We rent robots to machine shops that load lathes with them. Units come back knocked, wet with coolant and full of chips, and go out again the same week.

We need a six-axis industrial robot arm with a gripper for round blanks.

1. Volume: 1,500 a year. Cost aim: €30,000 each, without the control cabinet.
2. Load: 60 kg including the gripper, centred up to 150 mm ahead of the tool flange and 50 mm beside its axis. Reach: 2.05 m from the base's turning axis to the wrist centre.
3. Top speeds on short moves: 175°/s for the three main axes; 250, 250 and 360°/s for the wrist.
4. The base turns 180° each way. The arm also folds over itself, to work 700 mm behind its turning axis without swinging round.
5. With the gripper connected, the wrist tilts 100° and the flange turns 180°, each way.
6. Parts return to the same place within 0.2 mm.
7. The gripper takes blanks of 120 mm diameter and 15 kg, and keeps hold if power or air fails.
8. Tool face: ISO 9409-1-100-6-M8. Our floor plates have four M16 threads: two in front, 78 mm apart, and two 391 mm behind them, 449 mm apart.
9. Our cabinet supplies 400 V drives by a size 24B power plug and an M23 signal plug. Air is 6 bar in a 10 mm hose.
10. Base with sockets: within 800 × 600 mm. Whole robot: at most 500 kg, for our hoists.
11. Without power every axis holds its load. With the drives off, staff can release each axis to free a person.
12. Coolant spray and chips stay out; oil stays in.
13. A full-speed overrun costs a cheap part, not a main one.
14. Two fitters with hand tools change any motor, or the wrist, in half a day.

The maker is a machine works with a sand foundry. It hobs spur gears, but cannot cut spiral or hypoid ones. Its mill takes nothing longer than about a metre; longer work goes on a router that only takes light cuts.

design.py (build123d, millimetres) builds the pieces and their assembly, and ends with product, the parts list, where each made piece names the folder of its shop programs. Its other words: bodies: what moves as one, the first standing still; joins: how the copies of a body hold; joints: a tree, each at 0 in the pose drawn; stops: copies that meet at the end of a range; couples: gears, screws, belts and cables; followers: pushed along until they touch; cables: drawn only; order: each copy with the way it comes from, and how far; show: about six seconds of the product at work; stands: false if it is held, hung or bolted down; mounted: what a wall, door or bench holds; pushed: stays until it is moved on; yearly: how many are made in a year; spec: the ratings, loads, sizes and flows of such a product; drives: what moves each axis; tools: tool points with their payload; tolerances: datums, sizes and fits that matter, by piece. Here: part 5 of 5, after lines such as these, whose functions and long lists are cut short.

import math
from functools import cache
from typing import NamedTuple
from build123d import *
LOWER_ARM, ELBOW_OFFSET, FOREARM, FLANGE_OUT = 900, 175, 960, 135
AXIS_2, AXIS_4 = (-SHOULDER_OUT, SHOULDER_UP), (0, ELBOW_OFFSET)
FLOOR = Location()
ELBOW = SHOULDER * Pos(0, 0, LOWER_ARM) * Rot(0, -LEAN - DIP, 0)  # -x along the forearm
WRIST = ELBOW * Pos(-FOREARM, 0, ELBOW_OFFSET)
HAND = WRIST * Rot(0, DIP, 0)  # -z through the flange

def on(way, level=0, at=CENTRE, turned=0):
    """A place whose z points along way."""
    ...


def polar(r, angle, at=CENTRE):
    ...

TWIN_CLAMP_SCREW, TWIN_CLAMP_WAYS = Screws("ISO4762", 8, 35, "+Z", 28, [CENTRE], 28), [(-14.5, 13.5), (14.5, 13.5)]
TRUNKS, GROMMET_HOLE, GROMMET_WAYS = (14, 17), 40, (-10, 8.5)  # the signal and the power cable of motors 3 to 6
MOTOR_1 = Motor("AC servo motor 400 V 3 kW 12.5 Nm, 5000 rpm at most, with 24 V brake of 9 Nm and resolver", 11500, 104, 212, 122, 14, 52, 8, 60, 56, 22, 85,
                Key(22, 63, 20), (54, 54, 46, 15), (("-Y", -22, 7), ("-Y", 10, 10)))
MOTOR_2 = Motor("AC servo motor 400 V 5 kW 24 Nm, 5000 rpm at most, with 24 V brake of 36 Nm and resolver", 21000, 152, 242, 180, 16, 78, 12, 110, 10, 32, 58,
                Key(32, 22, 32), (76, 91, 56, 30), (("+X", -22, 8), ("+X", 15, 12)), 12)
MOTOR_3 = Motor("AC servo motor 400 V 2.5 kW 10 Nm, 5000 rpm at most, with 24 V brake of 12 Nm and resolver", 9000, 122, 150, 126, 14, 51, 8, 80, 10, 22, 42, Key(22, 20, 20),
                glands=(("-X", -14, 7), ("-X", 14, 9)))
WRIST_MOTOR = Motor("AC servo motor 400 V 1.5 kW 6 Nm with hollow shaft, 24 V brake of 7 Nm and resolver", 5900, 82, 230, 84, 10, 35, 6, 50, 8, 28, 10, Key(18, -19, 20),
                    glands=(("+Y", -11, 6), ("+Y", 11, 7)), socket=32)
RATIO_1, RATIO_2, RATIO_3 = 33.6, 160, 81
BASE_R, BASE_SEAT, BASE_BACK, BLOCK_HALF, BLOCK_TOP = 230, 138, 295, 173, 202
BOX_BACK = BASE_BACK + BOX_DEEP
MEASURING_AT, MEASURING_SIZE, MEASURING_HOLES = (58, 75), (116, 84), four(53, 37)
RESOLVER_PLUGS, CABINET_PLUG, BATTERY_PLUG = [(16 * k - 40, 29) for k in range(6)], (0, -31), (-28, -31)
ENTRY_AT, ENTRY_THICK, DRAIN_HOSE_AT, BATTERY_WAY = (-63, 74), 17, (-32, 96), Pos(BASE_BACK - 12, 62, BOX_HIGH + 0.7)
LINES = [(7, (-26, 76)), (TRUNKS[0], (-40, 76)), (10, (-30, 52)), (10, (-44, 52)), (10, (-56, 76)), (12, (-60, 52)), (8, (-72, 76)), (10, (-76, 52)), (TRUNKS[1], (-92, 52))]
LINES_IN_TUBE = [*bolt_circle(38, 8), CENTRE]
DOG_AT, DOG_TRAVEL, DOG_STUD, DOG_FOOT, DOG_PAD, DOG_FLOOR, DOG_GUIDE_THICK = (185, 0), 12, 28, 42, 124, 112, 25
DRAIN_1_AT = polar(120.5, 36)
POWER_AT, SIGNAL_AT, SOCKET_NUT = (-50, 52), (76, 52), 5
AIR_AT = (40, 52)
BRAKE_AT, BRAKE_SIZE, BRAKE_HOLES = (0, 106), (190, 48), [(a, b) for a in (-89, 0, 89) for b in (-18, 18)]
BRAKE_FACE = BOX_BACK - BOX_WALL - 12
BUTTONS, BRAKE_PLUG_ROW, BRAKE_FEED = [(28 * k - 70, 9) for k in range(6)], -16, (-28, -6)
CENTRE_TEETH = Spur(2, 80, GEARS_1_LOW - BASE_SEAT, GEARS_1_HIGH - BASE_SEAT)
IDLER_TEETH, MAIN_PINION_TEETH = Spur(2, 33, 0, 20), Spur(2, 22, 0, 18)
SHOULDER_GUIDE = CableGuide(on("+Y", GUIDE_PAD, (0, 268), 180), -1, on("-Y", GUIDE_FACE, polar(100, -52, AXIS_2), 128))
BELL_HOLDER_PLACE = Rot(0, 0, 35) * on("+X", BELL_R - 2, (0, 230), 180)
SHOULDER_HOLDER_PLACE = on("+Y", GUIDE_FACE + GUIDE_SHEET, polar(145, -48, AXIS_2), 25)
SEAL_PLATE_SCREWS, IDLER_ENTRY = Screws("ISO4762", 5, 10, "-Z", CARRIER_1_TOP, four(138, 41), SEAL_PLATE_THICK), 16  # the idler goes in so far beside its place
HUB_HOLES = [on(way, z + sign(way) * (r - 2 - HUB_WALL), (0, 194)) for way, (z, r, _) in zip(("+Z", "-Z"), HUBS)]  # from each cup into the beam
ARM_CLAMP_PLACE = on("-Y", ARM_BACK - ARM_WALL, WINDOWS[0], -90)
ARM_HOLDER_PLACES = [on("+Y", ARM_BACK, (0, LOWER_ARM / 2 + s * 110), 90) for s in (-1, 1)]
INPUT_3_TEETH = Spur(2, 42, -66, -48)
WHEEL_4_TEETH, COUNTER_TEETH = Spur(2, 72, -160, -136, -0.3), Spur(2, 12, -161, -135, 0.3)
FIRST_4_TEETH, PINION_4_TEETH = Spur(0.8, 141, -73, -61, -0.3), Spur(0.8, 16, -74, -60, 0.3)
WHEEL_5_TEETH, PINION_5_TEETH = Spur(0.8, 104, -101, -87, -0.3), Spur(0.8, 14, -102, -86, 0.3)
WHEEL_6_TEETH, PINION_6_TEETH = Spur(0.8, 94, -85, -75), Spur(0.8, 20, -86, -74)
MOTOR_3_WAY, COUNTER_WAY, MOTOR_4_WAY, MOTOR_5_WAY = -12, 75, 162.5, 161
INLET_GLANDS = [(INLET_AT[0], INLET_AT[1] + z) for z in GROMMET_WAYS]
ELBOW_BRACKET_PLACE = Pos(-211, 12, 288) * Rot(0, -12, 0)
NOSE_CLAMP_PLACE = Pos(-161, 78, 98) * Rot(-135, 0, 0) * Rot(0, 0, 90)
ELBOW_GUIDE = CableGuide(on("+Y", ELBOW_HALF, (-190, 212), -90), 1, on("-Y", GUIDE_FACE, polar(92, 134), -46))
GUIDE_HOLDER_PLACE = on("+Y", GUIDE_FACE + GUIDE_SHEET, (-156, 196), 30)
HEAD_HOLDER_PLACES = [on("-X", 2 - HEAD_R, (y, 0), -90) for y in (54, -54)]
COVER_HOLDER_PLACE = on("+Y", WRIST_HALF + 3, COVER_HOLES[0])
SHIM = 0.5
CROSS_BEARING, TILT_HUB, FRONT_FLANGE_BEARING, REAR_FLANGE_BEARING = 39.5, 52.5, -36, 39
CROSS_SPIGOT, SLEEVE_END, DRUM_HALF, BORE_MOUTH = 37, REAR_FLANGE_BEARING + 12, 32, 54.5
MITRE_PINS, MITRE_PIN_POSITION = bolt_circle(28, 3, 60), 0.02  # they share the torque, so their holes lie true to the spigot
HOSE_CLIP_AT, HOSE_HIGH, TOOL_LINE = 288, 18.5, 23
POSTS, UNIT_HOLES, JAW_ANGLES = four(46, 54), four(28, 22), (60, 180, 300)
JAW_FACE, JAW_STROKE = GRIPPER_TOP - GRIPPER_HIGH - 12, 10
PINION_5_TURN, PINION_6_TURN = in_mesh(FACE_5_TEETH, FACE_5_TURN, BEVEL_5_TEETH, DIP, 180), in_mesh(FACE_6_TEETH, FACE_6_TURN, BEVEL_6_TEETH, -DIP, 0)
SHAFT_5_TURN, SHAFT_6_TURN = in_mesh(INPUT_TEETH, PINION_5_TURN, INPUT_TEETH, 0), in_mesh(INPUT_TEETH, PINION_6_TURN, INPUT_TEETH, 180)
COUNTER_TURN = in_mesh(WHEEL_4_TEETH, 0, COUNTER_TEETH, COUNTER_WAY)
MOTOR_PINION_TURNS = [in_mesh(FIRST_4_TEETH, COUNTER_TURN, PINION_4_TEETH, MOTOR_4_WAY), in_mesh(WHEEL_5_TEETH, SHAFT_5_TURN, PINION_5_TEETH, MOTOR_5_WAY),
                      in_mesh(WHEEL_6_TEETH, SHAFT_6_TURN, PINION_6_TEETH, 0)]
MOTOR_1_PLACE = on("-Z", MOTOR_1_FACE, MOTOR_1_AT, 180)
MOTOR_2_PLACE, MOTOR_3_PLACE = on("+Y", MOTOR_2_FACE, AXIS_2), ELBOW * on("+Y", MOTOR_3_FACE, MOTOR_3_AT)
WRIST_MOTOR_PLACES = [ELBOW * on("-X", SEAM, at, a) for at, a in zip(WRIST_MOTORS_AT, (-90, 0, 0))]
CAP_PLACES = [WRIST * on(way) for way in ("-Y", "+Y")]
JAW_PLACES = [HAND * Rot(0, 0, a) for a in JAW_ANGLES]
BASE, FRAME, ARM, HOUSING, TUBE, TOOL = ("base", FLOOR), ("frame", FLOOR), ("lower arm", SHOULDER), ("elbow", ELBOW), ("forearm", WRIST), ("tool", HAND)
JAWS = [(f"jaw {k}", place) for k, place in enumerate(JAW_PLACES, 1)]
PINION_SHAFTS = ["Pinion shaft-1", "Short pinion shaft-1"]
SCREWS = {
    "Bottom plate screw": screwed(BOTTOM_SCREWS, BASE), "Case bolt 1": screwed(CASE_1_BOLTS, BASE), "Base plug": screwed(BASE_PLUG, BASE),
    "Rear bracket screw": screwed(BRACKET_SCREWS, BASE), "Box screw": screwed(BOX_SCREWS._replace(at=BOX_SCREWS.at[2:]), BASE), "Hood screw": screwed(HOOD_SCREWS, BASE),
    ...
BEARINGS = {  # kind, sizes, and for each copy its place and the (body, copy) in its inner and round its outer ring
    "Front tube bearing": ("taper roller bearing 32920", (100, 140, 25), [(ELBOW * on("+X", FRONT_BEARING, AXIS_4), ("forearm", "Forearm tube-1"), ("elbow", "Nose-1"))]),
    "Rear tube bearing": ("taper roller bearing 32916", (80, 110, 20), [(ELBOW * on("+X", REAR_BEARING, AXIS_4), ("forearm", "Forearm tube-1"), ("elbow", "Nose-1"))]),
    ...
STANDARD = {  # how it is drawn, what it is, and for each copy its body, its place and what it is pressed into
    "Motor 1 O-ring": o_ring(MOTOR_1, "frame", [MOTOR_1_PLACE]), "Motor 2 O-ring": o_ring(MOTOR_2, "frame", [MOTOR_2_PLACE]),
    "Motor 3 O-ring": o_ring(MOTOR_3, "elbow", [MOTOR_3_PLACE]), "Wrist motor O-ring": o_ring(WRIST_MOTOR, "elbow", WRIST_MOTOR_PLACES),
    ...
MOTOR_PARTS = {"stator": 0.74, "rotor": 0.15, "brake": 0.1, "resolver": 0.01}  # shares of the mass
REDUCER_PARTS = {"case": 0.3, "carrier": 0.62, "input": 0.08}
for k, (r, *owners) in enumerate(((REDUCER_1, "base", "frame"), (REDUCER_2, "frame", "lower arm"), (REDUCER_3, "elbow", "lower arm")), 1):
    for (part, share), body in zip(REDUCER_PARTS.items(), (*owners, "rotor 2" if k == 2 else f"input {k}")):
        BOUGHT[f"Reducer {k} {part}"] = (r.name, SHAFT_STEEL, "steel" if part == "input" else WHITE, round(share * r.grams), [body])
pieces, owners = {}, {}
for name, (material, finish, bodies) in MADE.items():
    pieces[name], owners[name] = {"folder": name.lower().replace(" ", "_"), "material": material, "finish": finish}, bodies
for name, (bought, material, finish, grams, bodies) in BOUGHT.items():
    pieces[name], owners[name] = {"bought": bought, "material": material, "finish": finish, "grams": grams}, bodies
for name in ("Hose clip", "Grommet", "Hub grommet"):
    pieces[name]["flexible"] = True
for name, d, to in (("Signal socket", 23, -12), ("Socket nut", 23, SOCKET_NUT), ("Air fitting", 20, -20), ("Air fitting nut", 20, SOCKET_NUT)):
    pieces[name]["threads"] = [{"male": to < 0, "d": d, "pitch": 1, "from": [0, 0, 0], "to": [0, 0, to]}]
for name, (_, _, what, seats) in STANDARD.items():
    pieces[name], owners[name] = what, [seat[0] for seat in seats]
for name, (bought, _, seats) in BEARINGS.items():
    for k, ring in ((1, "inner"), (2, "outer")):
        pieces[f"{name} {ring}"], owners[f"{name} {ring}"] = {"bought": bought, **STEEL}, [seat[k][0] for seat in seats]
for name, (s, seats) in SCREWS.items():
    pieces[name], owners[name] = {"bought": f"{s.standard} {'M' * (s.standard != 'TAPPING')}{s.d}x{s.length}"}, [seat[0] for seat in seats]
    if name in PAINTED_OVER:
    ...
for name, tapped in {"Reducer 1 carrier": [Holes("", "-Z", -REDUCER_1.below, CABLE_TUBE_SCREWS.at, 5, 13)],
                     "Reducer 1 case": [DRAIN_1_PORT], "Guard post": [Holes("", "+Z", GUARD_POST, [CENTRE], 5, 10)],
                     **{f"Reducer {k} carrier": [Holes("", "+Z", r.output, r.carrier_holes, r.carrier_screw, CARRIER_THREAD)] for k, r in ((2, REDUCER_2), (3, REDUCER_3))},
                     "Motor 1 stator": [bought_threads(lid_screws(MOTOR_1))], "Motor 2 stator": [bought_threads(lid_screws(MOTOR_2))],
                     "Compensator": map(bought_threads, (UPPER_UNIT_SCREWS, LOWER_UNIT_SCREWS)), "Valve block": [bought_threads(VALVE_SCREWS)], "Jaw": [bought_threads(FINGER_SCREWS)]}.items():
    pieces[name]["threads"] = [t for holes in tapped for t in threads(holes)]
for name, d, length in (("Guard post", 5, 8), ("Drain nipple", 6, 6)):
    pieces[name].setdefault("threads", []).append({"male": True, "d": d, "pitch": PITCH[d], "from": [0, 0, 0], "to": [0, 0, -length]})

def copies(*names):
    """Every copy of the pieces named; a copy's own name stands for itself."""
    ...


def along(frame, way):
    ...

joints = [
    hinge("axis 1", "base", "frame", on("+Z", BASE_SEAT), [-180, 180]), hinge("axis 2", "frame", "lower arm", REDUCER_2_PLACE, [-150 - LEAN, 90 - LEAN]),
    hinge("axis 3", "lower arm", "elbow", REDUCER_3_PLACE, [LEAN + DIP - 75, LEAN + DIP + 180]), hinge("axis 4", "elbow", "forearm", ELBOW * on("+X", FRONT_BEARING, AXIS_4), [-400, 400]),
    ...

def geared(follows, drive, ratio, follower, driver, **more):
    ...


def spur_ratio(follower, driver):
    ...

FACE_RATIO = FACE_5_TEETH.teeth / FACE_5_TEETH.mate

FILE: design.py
couples = [
    geared("input 1", "axis 1", RATIO_1, "Reducer 1 input-1", "Reducer 1 carrier-1", unit=True),
    geared("idler", "input 1", spur_ratio(IDLER_TEETH, CENTRE_TEETH), "Idler-1", "Reducer 1 input-1"),
    geared("rotor 1", "idler", spur_ratio(MAIN_PINION_TEETH, IDLER_TEETH), "Main pinion-1", "Idler-1"),
    geared("rotor 2", "axis 2", RATIO_2, "Reducer 2 input-1", "Reducer 2 carrier-1", unit=True),
    geared("input 3", "axis 3", -RATIO_3, "Reducer 3 input-1", "Reducer 3 carrier-1", unit=True),
    geared("rotor 3", "input 3", spur_ratio(MAIN_PINION_TEETH, INPUT_3_TEETH), "Main pinion-2", "Reducer 3 input-1"),
    geared("countershaft", "axis 4", spur_ratio(COUNTER_TEETH, WHEEL_4_TEETH), "Countershaft-1", "Wheel 4-1"),
    geared("rotor 4", "countershaft", spur_ratio(PINION_4_TEETH, FIRST_4_TEETH), "Pinion 4-1", "First wheel 4-1"),
    geared("pinion shaft 5", "axis 5", FACE_RATIO, "Pinion shaft-1", "Face gear 5-1"),
    geared("shaft 5", "pinion shaft 5", -1, "Centre gear 5-1", "Input gear-1"),
    geared("rotor 5", "shaft 5", spur_ratio(PINION_5_TEETH, WHEEL_5_TEETH), "Pinion 5-1", "Wheel 5-1"),
    geared("cross shaft", "axis 6", -1, "Cross mitre-1", "Mitre gear-1"),
    geared("pinion shaft 6", "cross shaft", -FACE_RATIO, "Short pinion shaft-1", "Face gear 6-1"),
    geared("shaft 6", "pinion shaft 6", -1, "Input gear-3", "Input gear-2"),
    geared("rotor 6", "shaft 6", spur_ratio(PINION_6_TEETH, WHEEL_6_TEETH), "Pinion 6-1", "Wheel 6-1")]

# The rings of a taper roller bearing come apart; each pair is drawn and fitted as one unit. Plugs and grommets hold by their rubber's squeeze
joins = [
    *([f"{name} {ring}-{k}", seat[side][1], "press"] for name, (_, _, seats) in BEARINGS.items() if name != "Cross bearing"
      for k, seat in enumerate(seats, 1) for side, ring in ((1, "inner"), (2, "outer")) if (name, ring) != ("End bearing", "outer")),
    *([f"{name}-{k}", seat[2], "press"] for name, (_, _, _, seats) in STANDARD.items() for k, seat in enumerate(seats, 1) if seat[2]),
    *([a, b, "press"] for a, b in [
        ("Idler pin-1", "Frame-1"), ("First wheel 4-1", "Countershaft-1"), ("Wheel 5-1", "Outer shaft-1"), ("Centre gear 5-1", "Outer shaft-1"),
        ("Wheel 6-1", "Inner shaft-1"), *zip(copies("Input gear"), copies(*PINION_SHAFTS, "Inner shaft")), ("Sealing cap-1", "Tilt housing-1"), ("Tube gland-1", "Cable tube-1"),
        *zip(copies("Pinion 4", "Pinion 5", "Pinion 6"), copies("Wrist motor rotor")),
        *((c, "Lower arm-1") for c in copies("Window plug", "Hub grommet")), ("Grommet-1", "Gland plate-1")]),
    *([c, "Lower arm-1", "glue"] for c in copies("Damper", "Elbow damper")), ["Cover seal-1", "Arm housing-1", "glue"],
    ["Mitre gear-1", "Tool flange-1", "glue"],  # retaining compound fills the play of the spline
    ["Bracket pad-1", "Rear bracket-1", "glue"], ["Elbow pad-1", "Elbow bracket-1", "glue"], ["Hose clip-1", "Forearm tube-1", "clamp"],
    *([c, "Brake board-1", "solder"] for c in copies("Brake button"))]


def put(frame, way, travel, *names):
    return {"put": copies(*names), "from": along(frame, way), "travel": travel}


def first(*names):
    return {"put": copies(*names)}


def tighten(*names, sunk=0):
    """A step for each set of screws that go in the same way."""
    sets = {}
    for copy in copies(*names):
        name, _, k = copy.rpartition("-")
        way = along(SCREWS[name][1][int(k) - 1][1], "+Z")
        sets.setdefault((name, *(round(v, 3) for v in way)), {"put": [], "from": way, "travel": SCREWS[name][0].length + sunk + 5})["put"].append(copy)
    return list(sets.values())


def aside(name, steps, frame, way, travel):
    return [{"group": name, "steps": steps}, put(frame, way, travel, "@" + name)]


def keyed(turned, key):
    """A key goes into a shaft that lies along the forearm."""
    return put(ELBOW * on("+X", turned=turned), "+X", 15, key)


def bearing(name, k=1):
    return f"{name} inner-{k}", f"{name} outer-{k}"


def reducer(k):
    return [f"Reducer {k} {part}" for part in REDUCER_PARTS]


def motor_unit(name, k, place, *more):
    return aside(f"{name.lower()} unit {k}", [first(*(f"{name} {part}-{k}" for part in MOTOR_PARTS)), put(place, "+Z", 100, f"{name} O-ring-{k}"), *more], place, "-Z", 260)


# Whenever a gear is pressed on, the far end of its shaft stands on the press: no bearing carries that force.
# The countershaft takes both inner rings on the bench; it passes wheel 4 a little outside its place, and then slides into mesh and into the rollers
forearm_steps = [
    first("Nose"), put(ELBOW, "-X", 60, *bearing("Front tube bearing")), put(ELBOW, "-X", 30, "Tube seal"), put(ELBOW, "-X", 160, "Forearm tube"),
    put(ELBOW, "+X", 70, *bearing("Rear tube bearing")), put(ELBOW, "+X", 50, "Tube shim"), put(ELBOW, "+X", 60, "Front counter bearing outer"),
    *aside("outer shaft", [first("Outer shaft"), put(ELBOW, "-X", 70, *bearing("Shaft bearing", 1)), put(ELBOW, "-X", 60, "Shaft spacer-2"), keyed(SHAFT_5_TURN, "Outer shaft key-1")], ELBOW, "-X", 700),
    put(ELBOW, "+X", 90, *bearing("Shaft bearing", 2)), put(ELBOW, "-X", 30, "Front hub seal"),
    *aside("centre gear", [first("Centre gear 5"), put(ELBOW, "-X", 50, "Core seal-1"), put(ELBOW, "+X", 50, *bearing("Hub bearing"))], ELBOW, "-X", 50),
    put(ELBOW, "+X", 80, "Shaft spacer-1"), keyed(SHAFT_5_TURN, "Outer shaft key-2"),
    *aside("wheel 4", [first("Wheel 4"), put(ELBOW, "+X", 30, "Rear hub seal"), put(ELBOW, "+X", 30, "Quill needle bearing")], ELBOW, "+X", 80), *tighten("Wheel 4 screw", sunk=10),
    *aside("wheel 5", [first("Wheel 5"), put(ELBOW, "+X", 40, "Core seal-2")], ELBOW, "+X", 60),
    *aside("inner shaft", [first("Inner shaft"), put(ELBOW, "+X", 60, *bearing("Core bearing", 2))], ELBOW, "+X", 800), put(ELBOW, "-X", 70, *bearing("Core bearing", 1)),
    put(ELBOW, "-X", 60, "Shaft shim-1"), keyed(SHAFT_6_TURN, "Input key-3"), put(ELBOW, "-X", 60, "Input gear-3"), put(ELBOW, "-X", 20, "Shaft shim-3"), put(ELBOW, "-X", 20, *bearing("End bearing", 1)),
    put(ELBOW, "+X", 50, "Shaft shim-2"), keyed(SHAFT_6_TURN, "Wheel 6 key"), put(ELBOW, "+X", 50, "Wheel 6"), put(ELBOW, "+X", 20, "Shaft shim-4"), put(ELBOW, "+X", 20, *bearing("End bearing", 2)),
    {"group": "countershaft", "steps": [first("Countershaft"), keyed(COUNTER_TURN, "Counter key"), put(ELBOW, "+X", 50, "First wheel 4"),
                                        put(ELBOW, "+X", 20, "Rear counter bearing inner"), put(ELBOW, "-X", 25, "Front counter bearing inner")]},
    {"put": ["@countershaft"], "path": [along(ELBOW, way) for way in ((15.5, 0, 0), (0, *polar(2.5, COUNTER_WAY)), (125, 0, 0))]}, put(ELBOW, "+X", 30, "Nose dowel"),
    {"group": "arm housing", "steps": [first("Arm housing"), put(ELBOW, "-X", 100, "Rear counter bearing outer"), put(ELBOW, "+X", 100, "Lug needle bearing")]},
    {"put": ["@arm housing"], "path": [along(ELBOW, way) for way in ((13, 0, 0), (0, 0, 22), (110, 0, 0))]}, *tighten("Nose screw"),  # its lug passes over wheel 5
    put(ELBOW, "+Y", 140, *reducer(3)), *tighten("Case bolt 3"),
    *motor_unit("Motor 3", 1, MOTOR_3_PLACE, put(ELBOW, "+Y", 40, "Main pinion-2"), *tighten("Set screw-2")), *tighten("Motor 3 screw"),
    *(s for k, (place, a) in enumerate(zip(WRIST_MOTOR_PLACES, MOTOR_PINION_TURNS), 1)
      for s in motor_unit("Wrist motor", k, place, *aside(f"pinion {k + 3}", [first(f"Pinion {k + 3}"), keyed(a, f"Pinion key-{k}")], ELBOW, "-X", 40))),
    *tighten("Wrist motor screw", "Gearbox plug", "Axis 3 plug"), put(ELBOW, "-X", 60, "Inlet box"), put(ELBOW, "-X", 30, "Gland plate"), *tighten("Inlet screw", "Inlet box screw"), {"put": ["Grommet-1"], "in_place": "opened"},
    put(ELBOW * ELBOW_BRACKET_PLACE, "+Z", 40, "Elbow bracket"), *tighten("Elbow bracket screw"), put(ELBOW * ELBOW_BRACKET_PLACE, "-X", 15, "Elbow pad"),
    put(ELBOW, "-Z", 20, "Bumper"), *tighten("Bumper screw"), put(ELBOW * NOSE_CLAMP_PLACE, "+Z", 20, "Twin clamp-2"), *tighten("Twin clamp screw-2")]


def wrist_side(k, side, way):
    return [put(WRIST, way, 30, f"Cover O-ring-{k}"), put(WRIST, way, 40, f"{side} wrist cover"), *tighten(f"{side} cover screw", f"{side} rim screw"),
            put(WRIST, way, 40, *bearing("Trunnion bearing", k)), put(WRIST, way, 20, f"Cap shim-{k}"),
            *aside(f"wrist cap {k}", [first(f"Wrist cap-{k}"), put(CAP_PLACES[k - 1], "-Z", 15, f"Cap O-ring-{k}")], WRIST, way, 20)]


def pinion_unit(k, turned):
    """A pinion shaft goes through the retainer, and takes its gear."""
    shaft = [first(PINION_SHAFTS[k - 1]), put(WRIST, "+X", 70, f"Pinion shim-{k}"), put(WRIST, "+X", 70, *bearing("Pinion bearing", k)), keyed(turned, f"Input key-{k}")]
    return [*aside(f"pinion shaft {k}", shaft, WRIST, "-X", 60), put(WRIST, "+X", 60, f"Input gear-{k}"), put(WRIST, "+X", 20, f"End washer-{k}"), *tighten(f"End screw-{k}")]


# Both pinion shafts are finished on the bench. The retainer then pushes their outer rings into the warmed housing
pinion_steps = [first("Retainer"), *pinion_unit(1, PINION_5_TURN), *pinion_unit(2, PINION_6_TURN)]
wrist_steps = [
    first("Wrist housing"), put(WRIST, "+X", 120, "Pinion needle bearing"),
    *aside("tilt housing", [first("Tilt housing"), put(HAND, "+Z", 40, *bearing("Rear flange bearing")),
                            {"group": "mitre gear", "steps": [first("Mitre gear"), put(HAND, "+Z", 20, "Flange shim")]},
                            {"put": ["@mitre gear"], "path": [along(HAND, (0, 0, -31)), along(HAND, (0, 100, 0))]},
                            put(HAND, "-Z", 40, *bearing("Front flange bearing")), put(HAND, "-Z", 20, "Flange seal")], WRIST, "-Y", 170),
    put(WRIST, "-Y", 80, "Drum seal-1"), put(WRIST, "+Y", 80, "Drum seal-2"),
    *aside("pinion shafts", pinion_steps, WRIST, "+X", 150), *tighten("Retainer screw"),
    put(WRIST, "-Y", 50, "Face gear 5"), *tighten("Face gear screw"), *wrist_side(1, "Left", "-Y"),
    *aside("cross shaft", [first("Face gear 6"), *(put(WRIST, "-Y", 30, *names) for names in (["Mitre pin"], ["Cross ring"], ["Cross shim-1"], bearing("Cross bearing"), ["Cross shim-2"], ["Cross mitre"])),
                           *tighten("Mitre screw")], WRIST, "+Y", 80), *tighten("Cross ring screw", sunk=20), *wrist_side(2, "Right", "+Y"),
    put(HAND, "-Z", 150, "Tool flange"), put(HAND, "+Z", 50, "Preload shim"), put(HAND, "+Z", 50, "Flange end washer"), *tighten("Flange end screw"), put(HAND, "+Z", 50, "Sealing cap"),
    *tighten("Cap screw", "Cap plug", "Wrist plug"), put(WRIST, "-X", 15, "Hose holder-1", "Hose holder-2"), *tighten("Hose holder screw-1", "Hose holder screw-2")]

gripper_steps = [
    first("Compensator"), put(HAND, "+Z", 20, "Middle plate"), *tighten("Upper unit screw", "Post screw"), put(HAND, "-Z", 20, "Gripper plate"), *tighten("Lower unit screw"),
    put(HAND, "+Z", 20, "Valve block"), *tighten("Valve screw"), put(HAND, "-Z", 20, "Gripper", "Jaw"), *tighten("Gripper screw"),
    put(HAND, "-Z", 20, "Finger"), *tighten("Finger screw"),
    *(put(place, "-X", 9, f"Grip insert-{k}") for k, place in enumerate(JAW_PLACES, 1)), *tighten("Insert screw", sunk=5), put(HAND, "+Z", 20, "Post")]

# Every screw gets medium threadlocker. The flat joints of the oil rooms (reducer flanges and carriers, seal plate, nose, wrist face) get flange sealant,
# which also closes their bolt and dowel holes; bottom plate, boxes, motor lids, elbow cover and side plate lie on a formed-in-place gasket. Cables are drawn in before their covers go on
order = [
    first("Base"), put(FLOOR, "+Z", 30, "Stop dog"), put(FLOOR, "+Z", 90, "Dog guide"), *tighten("Guide screw", sunk=17),
    *aside("reducer 1", [first(*reducer(1)), put(FLOOR, "-Z", 20, "Drain nipple")], FLOOR, "+Z", 120), *tighten("Case bolt 1"), put(FLOOR, "+Z", 30, "Frame dowel"),
    *aside("frame", [first("Frame"), {"group": "idler", "steps": [first("Idler"), put(FLOOR, "+Z", 30, "Idler needle bearing")]}, {"put": ["@idler"], "path": [[-IDLER_ENTRY, 0, 0], [0, 0, -170]]},
                     put(FLOOR, "-Z", 170, "Idler pin"), put(FLOOR, "-Z", 120, "Seal plate"), *tighten("Seal plate screw"),
                     put(FLOOR, "-Z", 80, "Stop pin"), *tighten("Stop pin screw", "Blanking screw", "Sump plug")], FLOOR, "+Z", 160),
    *tighten("Carrier bolt 1"), *aside("cable tube", [first("Cable tube"), put(FLOOR, "+Z", 210, "Lower tube O-ring"), put(FLOOR, "+Z", 20, "Upper tube O-ring")], FLOOR, "-Z", 330),
    *tighten("Cable tube screw"), {"put": ["Tube gland-1"], "path": [[0, 0, 30], [0, 260, 0]]}, put(FLOOR, "-Z", 20, "Bottom plate"), *tighten("Bottom plate screw"),
    *motor_unit("Motor 1", 1, MOTOR_1_PLACE, put(FLOOR, "-Z", 40, "Main pinion-1"), *tighten("Set screw-1")), *tighten("Motor 1 screw"),
    put(FLOOR, "+Z", 20, "Motor 1 lid"), *tighten("Motor 1 lid screw"),
    put(FLOOR, "+Y", 240, *reducer(2)), *tighten("Case bolt 2"),
    *motor_unit("Motor 2", 1, MOTOR_2_PLACE), *tighten("Motor 2 screw"), put(FLOOR, "-Y", 20, "Motor 2 lid"), *tighten("Motor 2 lid screw"),
    *tighten("Base plug", "Disc plug", "Pod plug", "Bell plug", "Drain plug", "Disc screw", "Top screw", "Pod screw"), put(FLOOR, "-Y", 60, "Harness clamp"), *tighten("Clamp screw"),
    put(FLOOR, "+Z", 30, "Rear bracket"), *tighten("Rear bracket screw"), put(FLOOR, "-X", 10, "Bracket pad"),
    put(FLOOR, "+Y", 30, "Arm dowel-1"),
    *aside("lower arm", [first("Lower arm"), put(FLOOR, "-Y", 120, "Twin clamp-3"), *tighten("Twin clamp screw-3", sunk=90), put(FLOOR, "-Y", 20, "Window plug"),
                         put(FLOOR, "-Y", 50, "Damper", "Elbow damper"), *tighten("Arm plug"), {"put": copies("Hub grommet"), "in_place": "opened"}], FLOOR, "+Y", 80), *tighten("Carrier bolt 2"),
    *aside("upper arm", [*forearm_steps, put(FLOOR, "+Y", 30, "Arm dowel-2")], FLOOR, "-Y", 60), *tighten("Carrier bolt 3"),
    *(s for k, name in ((1, "Shoulder"), (4, "Elbow")) for s in (
        *aside(f"cable guide {k}", [first(f"{name} cable guide"), put(FLOOR, "-Y", 20, f"Twin clamp-{k}"), *tighten(f"Twin clamp screw-{k}")], FLOOR, "+Y", 200), *tighten(f"{name} guide screw"))),
    put(WRIST, "-X", 30, "Wrist dowel"), *aside("wrist", wrist_steps, WRIST, "-X", 110),
    *(s for k in range(1, 5) for s in (put(WRIST, "+X", 80, f"Wrist washer-{k}"), *tighten(f"Wrist screw-{k}", sunk=70))), {"put": ["Hose clip-1"], "in_place": "opened"},
    put(FLOOR, "+Y", 15, *copies("Hose holder")[2:7]), put(BELL_HOLDER_PLACE, "+Z", 15, "Hose holder-8"), *tighten(*copies("Hose holder screw")[2:]), put(ELBOW, (1, -1, 0), 12, "Cover seal"),
    {"put": ["Elbow cover-1"], "path": [along(ELBOW, (5, 0, 0)), along(ELBOW, (0, -63, 0)), along(ELBOW, (260, 0, 0))]}, *tighten("Elbow cover screw", "Cover blank"),
    {"put": ["Side plate-1"], "path": [along(ELBOW, (0, 2, 0)), along(ELBOW, (0, 0, 240))]}, *tighten("Side plate screw"),
    put(FLOOR, "+X", 20, "Entry plate"), *tighten("Entry plate screw"), put(FLOOR, "+X", 20, "Earth washer"), put(FLOOR, "+X", 20, "Earth lug"), *tighten("Earth screw"),
    put(FLOOR, "+X", 20, "Board spacer"), put(FLOOR, "+X", 20, "Measurement board"), *tighten("Measurement board screw"), put(FLOOR, "+X", 20, "Battery"), *tighten("Battery screw"),
    *aside("connector box", [first("Connector box"), put(FLOOR, "+X", 30, "Power socket"), put(FLOOR, "-X", 100, "Nut strip"), *tighten("Socket screw"), put(FLOOR, "+X", 15, "Button boot"),
                             put(FLOOR, "+X", 30, "Signal socket"), put(FLOOR, "-X", 100, "Socket nut"), put(FLOOR, "+X", 30, "Air fitting"), put(FLOOR, "-X", 100, "Air fitting nut"),
                             *aside("brake board", [first("Brake board"), put(FLOOR, "+X", 10, "Brake button")], FLOOR, "-X", 110), *tighten("Brake board screw")], FLOOR, "+X", 40),
    *tighten("Box screw"), put(FLOOR, "+X", 110, "Guard post"), put(FLOOR, "+X", 20, "Button guard"), *tighten("Guard screw"), put(FLOOR, "+X", 140, "Hood"), *tighten("Hood screw"),
    put(HAND, "-Z", 20, "Tool dowel"), put(HAND, "-Z", 20, "Adapter plate"), *tighten("Tool screw"),
    *aside("gripper", gripper_steps, HAND, "-Z", 40),
    *({"put": [nut], "path": [along(HAND, (0, 0, 14)), along(HAND, (0, 2 * y, 0))]} for nut, (_, y) in zip(copies("Post nut"), POSTS))]


def cable(d, finish, *runs):
    """A cable through runs of points, each run on one body."""
    points = [(body, (frame * Pos(p)).position) for (body, frame), *run in runs for p in run]
    line = [p for _, p in points]
    ways = [((p - a).normalized() if a is not p else Vector()) + ((b - p).normalized() if b is not p else Vector()) for a, p, b in zip(line[:1] + line, line, line[1:] + line[-1:])]
    return {"d": d, "finish": finish, "through": [[body, p, way.normalized()] for (body, p), way in zip(points, ways)]}


def plugged(m, place, k):
    """The last points of a lead, into a motor's resolver (0) or power (1) plug."""
    return [tuple((place * m.gland(*m.glands[k][:2]) * Pos(0, 0, z)).position) for z in (26, 10)]


def resolver_lead(axis):
    """From its plug on the measurement board to where the signal leads gather."""
    y, z = (a + b for a, b in zip(MEASURING_AT, RESOLVER_PLUGS[axis - 1]))
    return [(BASE_BACK + 11, y, z), (BASE_BACK + 22, y, z), (BASE_BACK + 52, -4, 94)]


def entering(at):
    return [(BASE_BACK + x, *at) for x in (ENTRY_THICK + 6, ENTRY_THICK, 0, -33)]


def riser(k, *start):
    """From the power socket or another start, by the entry plate, in a slack half turn round the base, and up the cable tube to its gland: eight lines round a ninth."""
    (x, y), (lane, z) = LINES_IN_TUBE[k], LINES[k][1]
    bight = [(*polar(share * (72 - lane) + more, angle), z) for share, more, angle in ((0.7, 80, -38), (1, 0, -95), (0.6, 56, -150))]
    return [(BASE, *(start or [(BOX_BACK - 13, lane, z)]), *entering((lane, z)), *bight, (x - 72, y - 4, z), (x - 18, y, 0.7 * z + 34), (x, y, 116), (x, y, 130)),
            (FRAME, (x, y, 280), (x, y, 312), (x, y, 324))]


def over(path, dx=0, dy=0, dz=0):
    return [(x + dx, y + dy, z + dz) for x, y, z in path]


def clamped(place, k):
    return [tuple((place * Pos(x, *TWIN_CLAMP_WAYS[k])).position) for x in (-17, 0, 17)]


def held(place):
    return [tuple((place * Pos(x, 0, HOSE_HIGH)).position) for x in (20, 0, -20)]


def looped(hub, way):
    """From a hub's axis, where the tool line only twists, over to the lower arm's back."""
    bow = [polar(LOOP_R, angle, (TWIST_AT + 25, LOOP_R)) for angle in range(-90, 91, 30)]
    return [(0, y, hub + way * z) for y, z in ((TWIST_AT + 10, 0), *bow, (360, 184), (302, 220), (272, 276))]


def upper_arm_lead(k):
    """Under the hub of axis 2 to its guide; through both hubs and the hollow lower arm; by the guide of axis 3 and the nose to the inlet."""
    (y, z), side, across = INLET_GLANDS[k], GROMMET_WAYS[k], TWIN_CLAMP_WAYS[k][0]
    low, high = (place.position.Z for place in HUB_HOLES)

    def beside(clamp, *points):
        return [tuple((clamp * Pos(x, across, h)).position) for x, h in points]

    return [(FRAME, *over([(-3, 28, 366), (-10, 72, 372), (-14, 114, 346), (-20, 160, 314)], -1.4 * side),
             *beside(SHOULDER_GUIDE.clamp, (-142, 70), (-86, 15)), *clamped(SHOULDER_GUIDE.clamp, k), *beside(SHOULDER_GUIDE.clamp, (58, 16))),
            (ARM, (side - 8, 228, 12), (side, 196, low - 50), (side, 194, low), (side, 194, low + 24), *clamped(ARM_CLAMP_PLACE, k)[::-1],
             (side, 194, high - 24), (side, 194, high), (side, 192, high + 56), (side + 12, 238, LOWER_ARM + 4)),
            (HOUSING, *beside(ELBOW_GUIDE.clamp, (64, 9)), *clamped(ELBOW_GUIDE.clamp, k)[::-1], *beside(ELBOW_GUIDE.clamp, (-76, 15), (-130, 72)), (-146.5 - 29 * k, 140, 138),
             *clamped(NOSE_CLAMP_PLACE, k), (-183 - 22 * k, 30, 40), (-222 - 8 * k, -14, z + 38), (-200, y, z + 6), (-160, y, z), (-135, y, z), BRANCH[k])]


PALE, DARK, GREEN = "white plastic", "black rubber", "#4fb53a plastic"
ON_ELBOW, ON_ARM, ON_TOOL = ("elbow", FLOOR), ("lower arm", FLOOR), ("tool", FLOOR)
TWIST_AT, LOOP_R = 410, 85  # the tool line's loops
BRANCH, FAN_OUT = [(-84, y, z) for y, z in INLET_GLANDS], (BASE_BACK + 44, -34, 78)
CONDUIT = [(246, -104, 262), (186, -166, 244), (107, -200, 300), (68, -200, 428), (62, -165, 541), (101, -90, 606), (185, -10, 643), (281, 40, 718), (370, 60, 792)]
# Rails. The cabinet, which is left out, holds the six drives with their fuses, the 24 V supply and the two-channel stop circuit that cuts the drives and lets the brakes fall.
#   400 V three-phase from each drive, by the power socket: motor 1 20 A peak, motor 2 36 A and motor 3 17 A on poles of 40 A, motors 4 to 6 9 A each on poles of 16 A.
#   Earth from the power socket to the earth screw of the base, and in each power lead to its motor and the link that this is bolted to.
#   24 V 5 A from the brake contactor, by the power socket to the brake board and a 6.3 A fuse: each brake (motor 2 1.2 A, the others 0.75 A at most) by a pair in its motor's power lead.
#   24 V 5 A from the cabinet's brake release key switch, which a stop leaves live, by the power socket and a second 6.3 A fuse: the six release buttons.
#   In a power cut a 24 V battery in a size 24B plug, which goes with the robot, takes the place of the cabinet's plug and feeds these buttons.
#   24 V 0.3 A and RS-485 by the signal socket to the measurement board: each resolver and thermistor by its signal lead.
#   7.2 V 0.3 mA on average from the battery while the 24 V is off: the board sleeps and pulses the resolvers, and keeps the turn counts for two years. Both have a fuse.
#   24 V 0.2 A from the power socket and air at 6 bar from the air fitting, by the user's lines and the tool line to the gripper's valves.
# The lines through axis 1 are torsion cables for 360 degrees a metre; each has over 700 mm between its grips in entry plate and tube gland
cables = [
    cable(7, PALE, *riser(0, *resolver_lead(1)), (FRAME, (42, -30, 378), (70, -112, 425), (118, -122, 495), *plugged(MOTOR_1, MOTOR_1_PLACE, 0))),
    cable(10, PALE, *riser(7), (FRAME, (40, -52, 362), (85, -128, 425), (145, -124, 492), *plugged(MOTOR_1, MOTOR_1_PLACE, 1))),
    cable(8, PALE, *riser(6, *resolver_lead(2), (BASE_BACK + 54, -54, 84)), (FRAME, (20, -34, 386), (32, -110, 400), (34, -185, 432), (-12, -268, 490), *plugged(MOTOR_2, MOTOR_2_PLACE, 0))),
    cable(12, PALE, *riser(5), (FRAME, (12, -36, 358), (36, -110, 378), (38, -190, 415), (-8, -272, 462), *plugged(MOTOR_2, MOTOR_2_PLACE, 1))),
    # one signal and one power cable (13 x 1.5 and 8 x 0.5 mm2) for motors 3 to 6. Each is a finished loom with a moulded branch in the inlet box:
    # its plugs pass the 40 mm holes one by one, and slit grommets close these
    cable(TRUNKS[0], PALE, *riser(1, FAN_OUT), *upper_arm_lead(0)), cable(TRUNKS[1], PALE, *riser(8), *upper_arm_lead(1)),
    *(cable(7 + 2 * k, PALE, (HOUSING, BRANCH[k], *over([BRANCH[k]], 14)), (ON_ELBOW, *plugged(MOTOR_3, MOTOR_3_PLACE, k))) for k in (0, 1)),
    *(cable(6 + k, PALE, (HOUSING, BRANCH[k], *over([BRANCH[k]], 20), *over([(-26, lane, 20), (10, lane, 76), *run], dy=-8 * k)), (ON_ELBOW, *plugged(WRIST_MOTOR, place, k)))
      for place, lane, run in zip(WRIST_MOTOR_PLACES, (-44, -62, -26), ([(160, -40, 84), (204, 20, 170), (186, 62, 252), (146, 62, 268)], [(80, -50, 78)], [(100, -24, 78), (152, 6, 82), (164, 44, 94)])) for k in (0, 1)),
    # behind its grip in the entry plate, the signal trunk fans out to resolvers 3 to 6; brake pairs and feed, signal socket, battery and earth
    *(cable(5, PALE, (BASE, *resolver_lead(axis), FAN_OUT)) for axis in (3, 4, 5, 6)),

    *(cable(3, "red plastic", (BASE, (BOX_BACK - 13, pin, 60), (BOX_BACK - 24, pin, 60), (BOX_BACK - 44, (pin + y) / 2, 76), (BRAKE_FACE - 14, y, BRAKE_AT[1] + z), (BRAKE_FACE - 2, y, BRAKE_AT[1] + z)))
      for pin, (y, z) in zip(range(-88, -27, 10), (BRAKE_FEED, *((a, BRAKE_PLUG_ROW) for a, _ in BUTTONS)))),
    cable(6, PALE, (BASE, (BOX_BACK - 13, *SIGNAL_AT), (BOX_BACK - 30, *SIGNAL_AT), (BASE_BACK + 26, 58, 44), (BASE_BACK + 11, 58, 44))),
    *(cable(1.6, finish, (BASE, *over([(22, 33, 158), (18, 54, 159), (3, 62, 154)], BASE_BACK, dy), *over([tuple(BATTERY_WAY.position)], 1, dy),
                          *over([(1, 62, 126), (14, 62, 123), (34, 58, 112), (36, 36, 66), (22, 30, 44), (11, 30, 44)], BASE_BACK, dy))) for dy, finish in ((-1, "red plastic"), (1, DARK))),
    cable(4, "#b5c81e plastic", (BASE, (BOX_BACK - 13, -30, 39), (BOX_BACK - 36, -22, 32), (BASE_BACK + 22, -14, 27), (BASE_BACK + 4, -36, 27), (BASE_BACK + 4, -47, 27))),
    # the drain hose of axis 1, with a stopper
    cable(9, DARK, (BASE, (*DRAIN_1_AT, 96), (*DRAIN_1_AT, 86), (130, 62, 60), (200, 30, 60), (238, -20, 78), *entering(DRAIN_HOSE_AT)[::-1])),
    # the user's lines: air, valve cable and sensor cable, through the harness clamp and round the bell
    *(cable(10, PALE, *riser(k, *start), (FRAME, (x + 30, -30, 372), (x + 70, -58, 415), (x + 74, y + 14, 462), (x + 36, y, 488), (x, y, 458), (x, y, 420), (x + 4, y - 22, 362),
                                         (x + 24, -160, 322 + x / 2), (x + 72, -176, 268 + x), (150, -136, 236 + x / 2), (246, -82, 244)))
      for k, start, x, y in ((4, [(BOX_BACK - 10, *AIR_AT), (BOX_BACK - 30, *AIR_AT), (BASE_BACK + 42, 8, 56), (BASE_BACK + 46, -36, 66)], -14, -100), (3, [], -4, -90), (2, [], 7, -80))),
    # they go on as one tool line: under the gear pod and behind both arms, by the hose holders and the hose clip.
    # It crosses axes 2 and 3 on their centre lines, each in a loop of over 750 mm. A bight of 900 mm winds round the forearm for all of axis 4.
    # A loop of 1 m behind the gripper follows all of axis 5 with three quarters of a turn of axis 6 each way, to which the controller keeps it with this tool
    cable(TOOL_LINE, DARK, (FRAME, (246, -82, 244), (216, 0, 234), *held(BELL_HOLDER_PLACE), (104, 184, 254), (68, 258, 320), (8, 301, 356), *held(SHOULDER_HOLDER_PLACE),
                            *over([(44, 316, -70), (12, 350, -24), (1, 392, -2), (0, TWIST_AT, 0)], AXIS_2[0], 0, AXIS_2[1])),
          (ARM, *looped(0, 1), *held(ARM_HOLDER_PLACES[0]), *held(ARM_HOLDER_PLACES[1]), *looped(LOWER_ARM, -1)[::-1]),
          (HOUSING, (0, TWIST_AT, 0), (-1, 392, 2), (-14, 342, 30), (-60, 312, 118), *held(GUIDE_HOLDER_PLACE), (-262, 350, 226), (-350, 470, 196), (-470, 450, 186)),
          (TUBE, (450, 290, 6), (400, 118, 0), (HOSE_CLIP_AT + 6, 68, 0), (222, 106, 4), *held(COVER_HOLDER_PLACE), (26, 116, 40), (-52, 88, 86), (-96, 60, 58), *held(HEAD_HOLDER_PLACES[0])),
          (("tilt", FLOOR), (-574, 96, 786), (-585, 190, 745), (-600, 300, 690), (-612, 320, 590), (-620, 230, 545), (-625, 150, 610), (-622, 128, 720)),
          (ON_TOOL, (-616, 74, 790), (-607, 2, 760), (-606, -8, 706))),
    # a spare corrugated conduit round motor 1, and a spare hose that is tied to the tool line behind the lower arm
    cable(56, DARK, (FRAME, *CONDUIT[:6])), cable(74, DARK, (FRAME, (250, -112, 272), (222, -142, 262))),
    cable(61, DARK, (FRAME, (69, -201, 424), (67, -199, 432))), cable(5, "#b5c81e plastic", (FRAME, (196, -186, 266), (212, -180, 284), (234, -160, 296), (246, -140, 300))),  # its tie and earth wire
    cable(42, DARK, (FRAME, (92, -104, 596), *CONDUIT[6:], (444, 60, 755), (495, 60, 645), (529, 60, 486), (576, 60, 351))),
    cable(28, DARK, (ARM, (26, 270, 366), (80, 275, 400)), (ON_ARM, (250, 275, 700), (320, 275, 735), (410, 275, 748), (464, 275, 815), (466, 275, 930)), (ARM, (60, 275, 740), (26, 272, 630))),
    # from the valves: to open and to close the gripper, and to lock the compensator
    cable(10, DARK, (ON_TOOL, (-636, -20, 652), (-645, -20, 624), (-632, -20, 578), (-662, -20, 542), (-610, -20, 532), (-574, -20, 574), (-546, -20, 586))),
    cable(12, DARK, (ON_TOOL, (-582, -30, 662), (-540, -62, 660), (-470, -68, 645), (-411, -44, 619), (-356, 0, 623), (-392, 30, 616), (-432, 22, 612))),
    cable(6, DARK, (ON_TOOL, (-582, 12, 660), (-562, 12, 672), (-545, 12, 680))),
    cable(34, DARK, (ON_ELBOW, (172, -22, 600), (168, -50, 696), (201, -75, 920), (230, -72, 995), (280, -56, 1062), (338, -42, 1090))),
    cable(46, DARK, (ON_ELBOW, (198, -75, 910), (204, -75, 930))), cable(39, DARK, (ON_ELBOW, (168, -51, 700), (169, -52, 707))),
    cable(13, DARK, (ON_ELBOW, (140, -44, 577), (121, -70, 672), (134, -85, 773), (186, -82, 915))),
    cable(16, DARK, (ON_ELBOW, (192, -44, 577), (166, -72, 632), (154, -88, 721), (192, -94, 918), (232, -90, 1010))),
    cable(9, GREEN, (ON_ELBOW, (236, -50, 1026), (205, -30, 1030), (173, -20, 1031))),
    cable(14, GREEN, (ON_TOOL, (-592, -46, 704), (-586, -76, 690), (-591, -88, 613), (-579, -100, 489), (-528, -130, 332), (-505, -160, 232), (-495, -185, 131), (-449, -210, 51), (-321, -271, 9), (-37, -359, 8))),
    cable(26, DARK, (ON_TOOL, (-577, -54, 849), (-578, -62, 780), (-562, -88, 703), (-520, -104, 600), (-531, -104, 508), (-523, -112, 362), (-505, -170, 199), (-487, -230, 82), (-504, -262, 18))),
    cable(28, DARK, (ON_TOOL, (-520, -90, 600), (-500, -98, 550), (-472, -104, 472), (-496, -120, 328), (-499, -150, 208), (-464, -185, 113), (-410, -227, 26), (-325, -268, 15)))]

# Rated torques are motor x ratio x efficiency: 12.5 x 122 x 0.85, 24 x 160 x 0.85, 10 x 155 x 0.83, 6 x 52.9 x 0.92, 6 x 40.1 x 0.88, 6 x 25.4 x 0.83.
# They hold up to the motors' rated speeds. The top speeds of axes 1 to 3 are for short moves, at 3570, 4670 and 4510 rpm.
product = {
    "name": "Six-axis industrial robot, 60 kg, 2.05 m", "yearly": 1500, "pieces": pieces,
    "bodies": {body: [f"{name}-{k}" for name, bodies in owners.items() for k, b in enumerate(bodies, 1) if b == body] for body in ["base", *(j["moves"] for j in joints)]},
    "joins": joins, "joints": joints, "couples": couples, "order": order, "cables": cables,
    "stops": [*({"joint": body, "at": at, "between": [f"Jaw-{k}", "Gripper-1"]} for k, (body, _) in enumerate(JAWS, 1) for at in (-JAW_STROKE, 0)),
              *({"joint": "stop dog", "at": s * DOG_TRAVEL, "between": ["Stop dog-1", "Dog guide-1"]} for s in (-1, 1))],
    "followers": [{"joint": "stop dog", "between": ["Stop dog-1", "Stop pin-1"], "pushed": True}],
    "drives": [*({"joint": f"axis {axis}", "by": [f"{motor} stator-{k}", f"{motor} rotor-{k}"], "rated": rated, "peak": peak, "speed": speed, "brake": True, **more}
                 for axis, motor, k, rated, peak, speed, more in [
                     (1, "Motor 1", 1, 1290, 3400, 175, {}), (2, "Motor 2", 1, 3260, 8000, 175, {}), (3, "Motor 3", 1, 1280, 3400, 175, {}), (4, "Wrist motor", 1, 290, 600, 250, {}),
                     (5, "Wrist motor", 2, 210, 450, 250, {"with": "axis 4"}), (6, "Wrist motor", 3, 125, 210, 360, {"with": "axis 5"})]),
               # one piston moves all three jaws
               *({"joint": body, "by": ["Gripper-1", f"Jaw-{k}"], "rated": 1000, "peak": 1000, "speed": 50} for k, (body, _) in enumerate(JAWS, 1))],
    "tools": [{"on": "Tool flange-1", "at": (HAND * Pos(0, 0, -FLANGE_OUT)).position, "payload_kg": 60}],
    "show": [{"move": {"axis 1": -35, "axis 2": -70, "axis 3": 60, "axis 5": 10}, "seconds": 1.4},
             {"move": {"axis 2": -80, "axis 3": 58, "axis 5": 22, "axis 6": 90}, "seconds": 0.7},
             {"move": {body: -JAW_STROKE for body, _ in JAWS}, "seconds": 0.4},
             {"move": {"axis 1": 60, "axis 2": -50, "axis 3": 70, "axis 4": 40, "axis 5": -10, "axis 6": -90}, "seconds": 1.7},
             {"move": {body: 0 for body, _ in JAWS}, "seconds": 0.4},
             {"move": {f"axis {k}": 0 for k in range(1, 7)}, "seconds": 1.5}],
    "stands": False, "mounted": ["Base-1"],
    "tolerances": {name: {"datums": [[27, 0, shoulder], [25, 0, CROSS_SPIGOT + 1]],
                          "features": [{"at": [x, y, CROSS_SPIGOT + inward], "position": MITRE_PIN_POSITION} for x, y in MITRE_PINS]}
                   for name, shoulder, inward in (("Face gear 6", TILT_HUB + SHIM, 5), ("Cross mitre", CROSS_BEARING - SHIM, -5))},
    # Oil rooms, motors, plugs and cables are sealed; the covers keep off spray and chips
    "spec": {"grams": 476000, "volts": 400, "mates": [["Tool flange-1", "PCD 100"]]}}  # with the gripper; oil and lines come on top
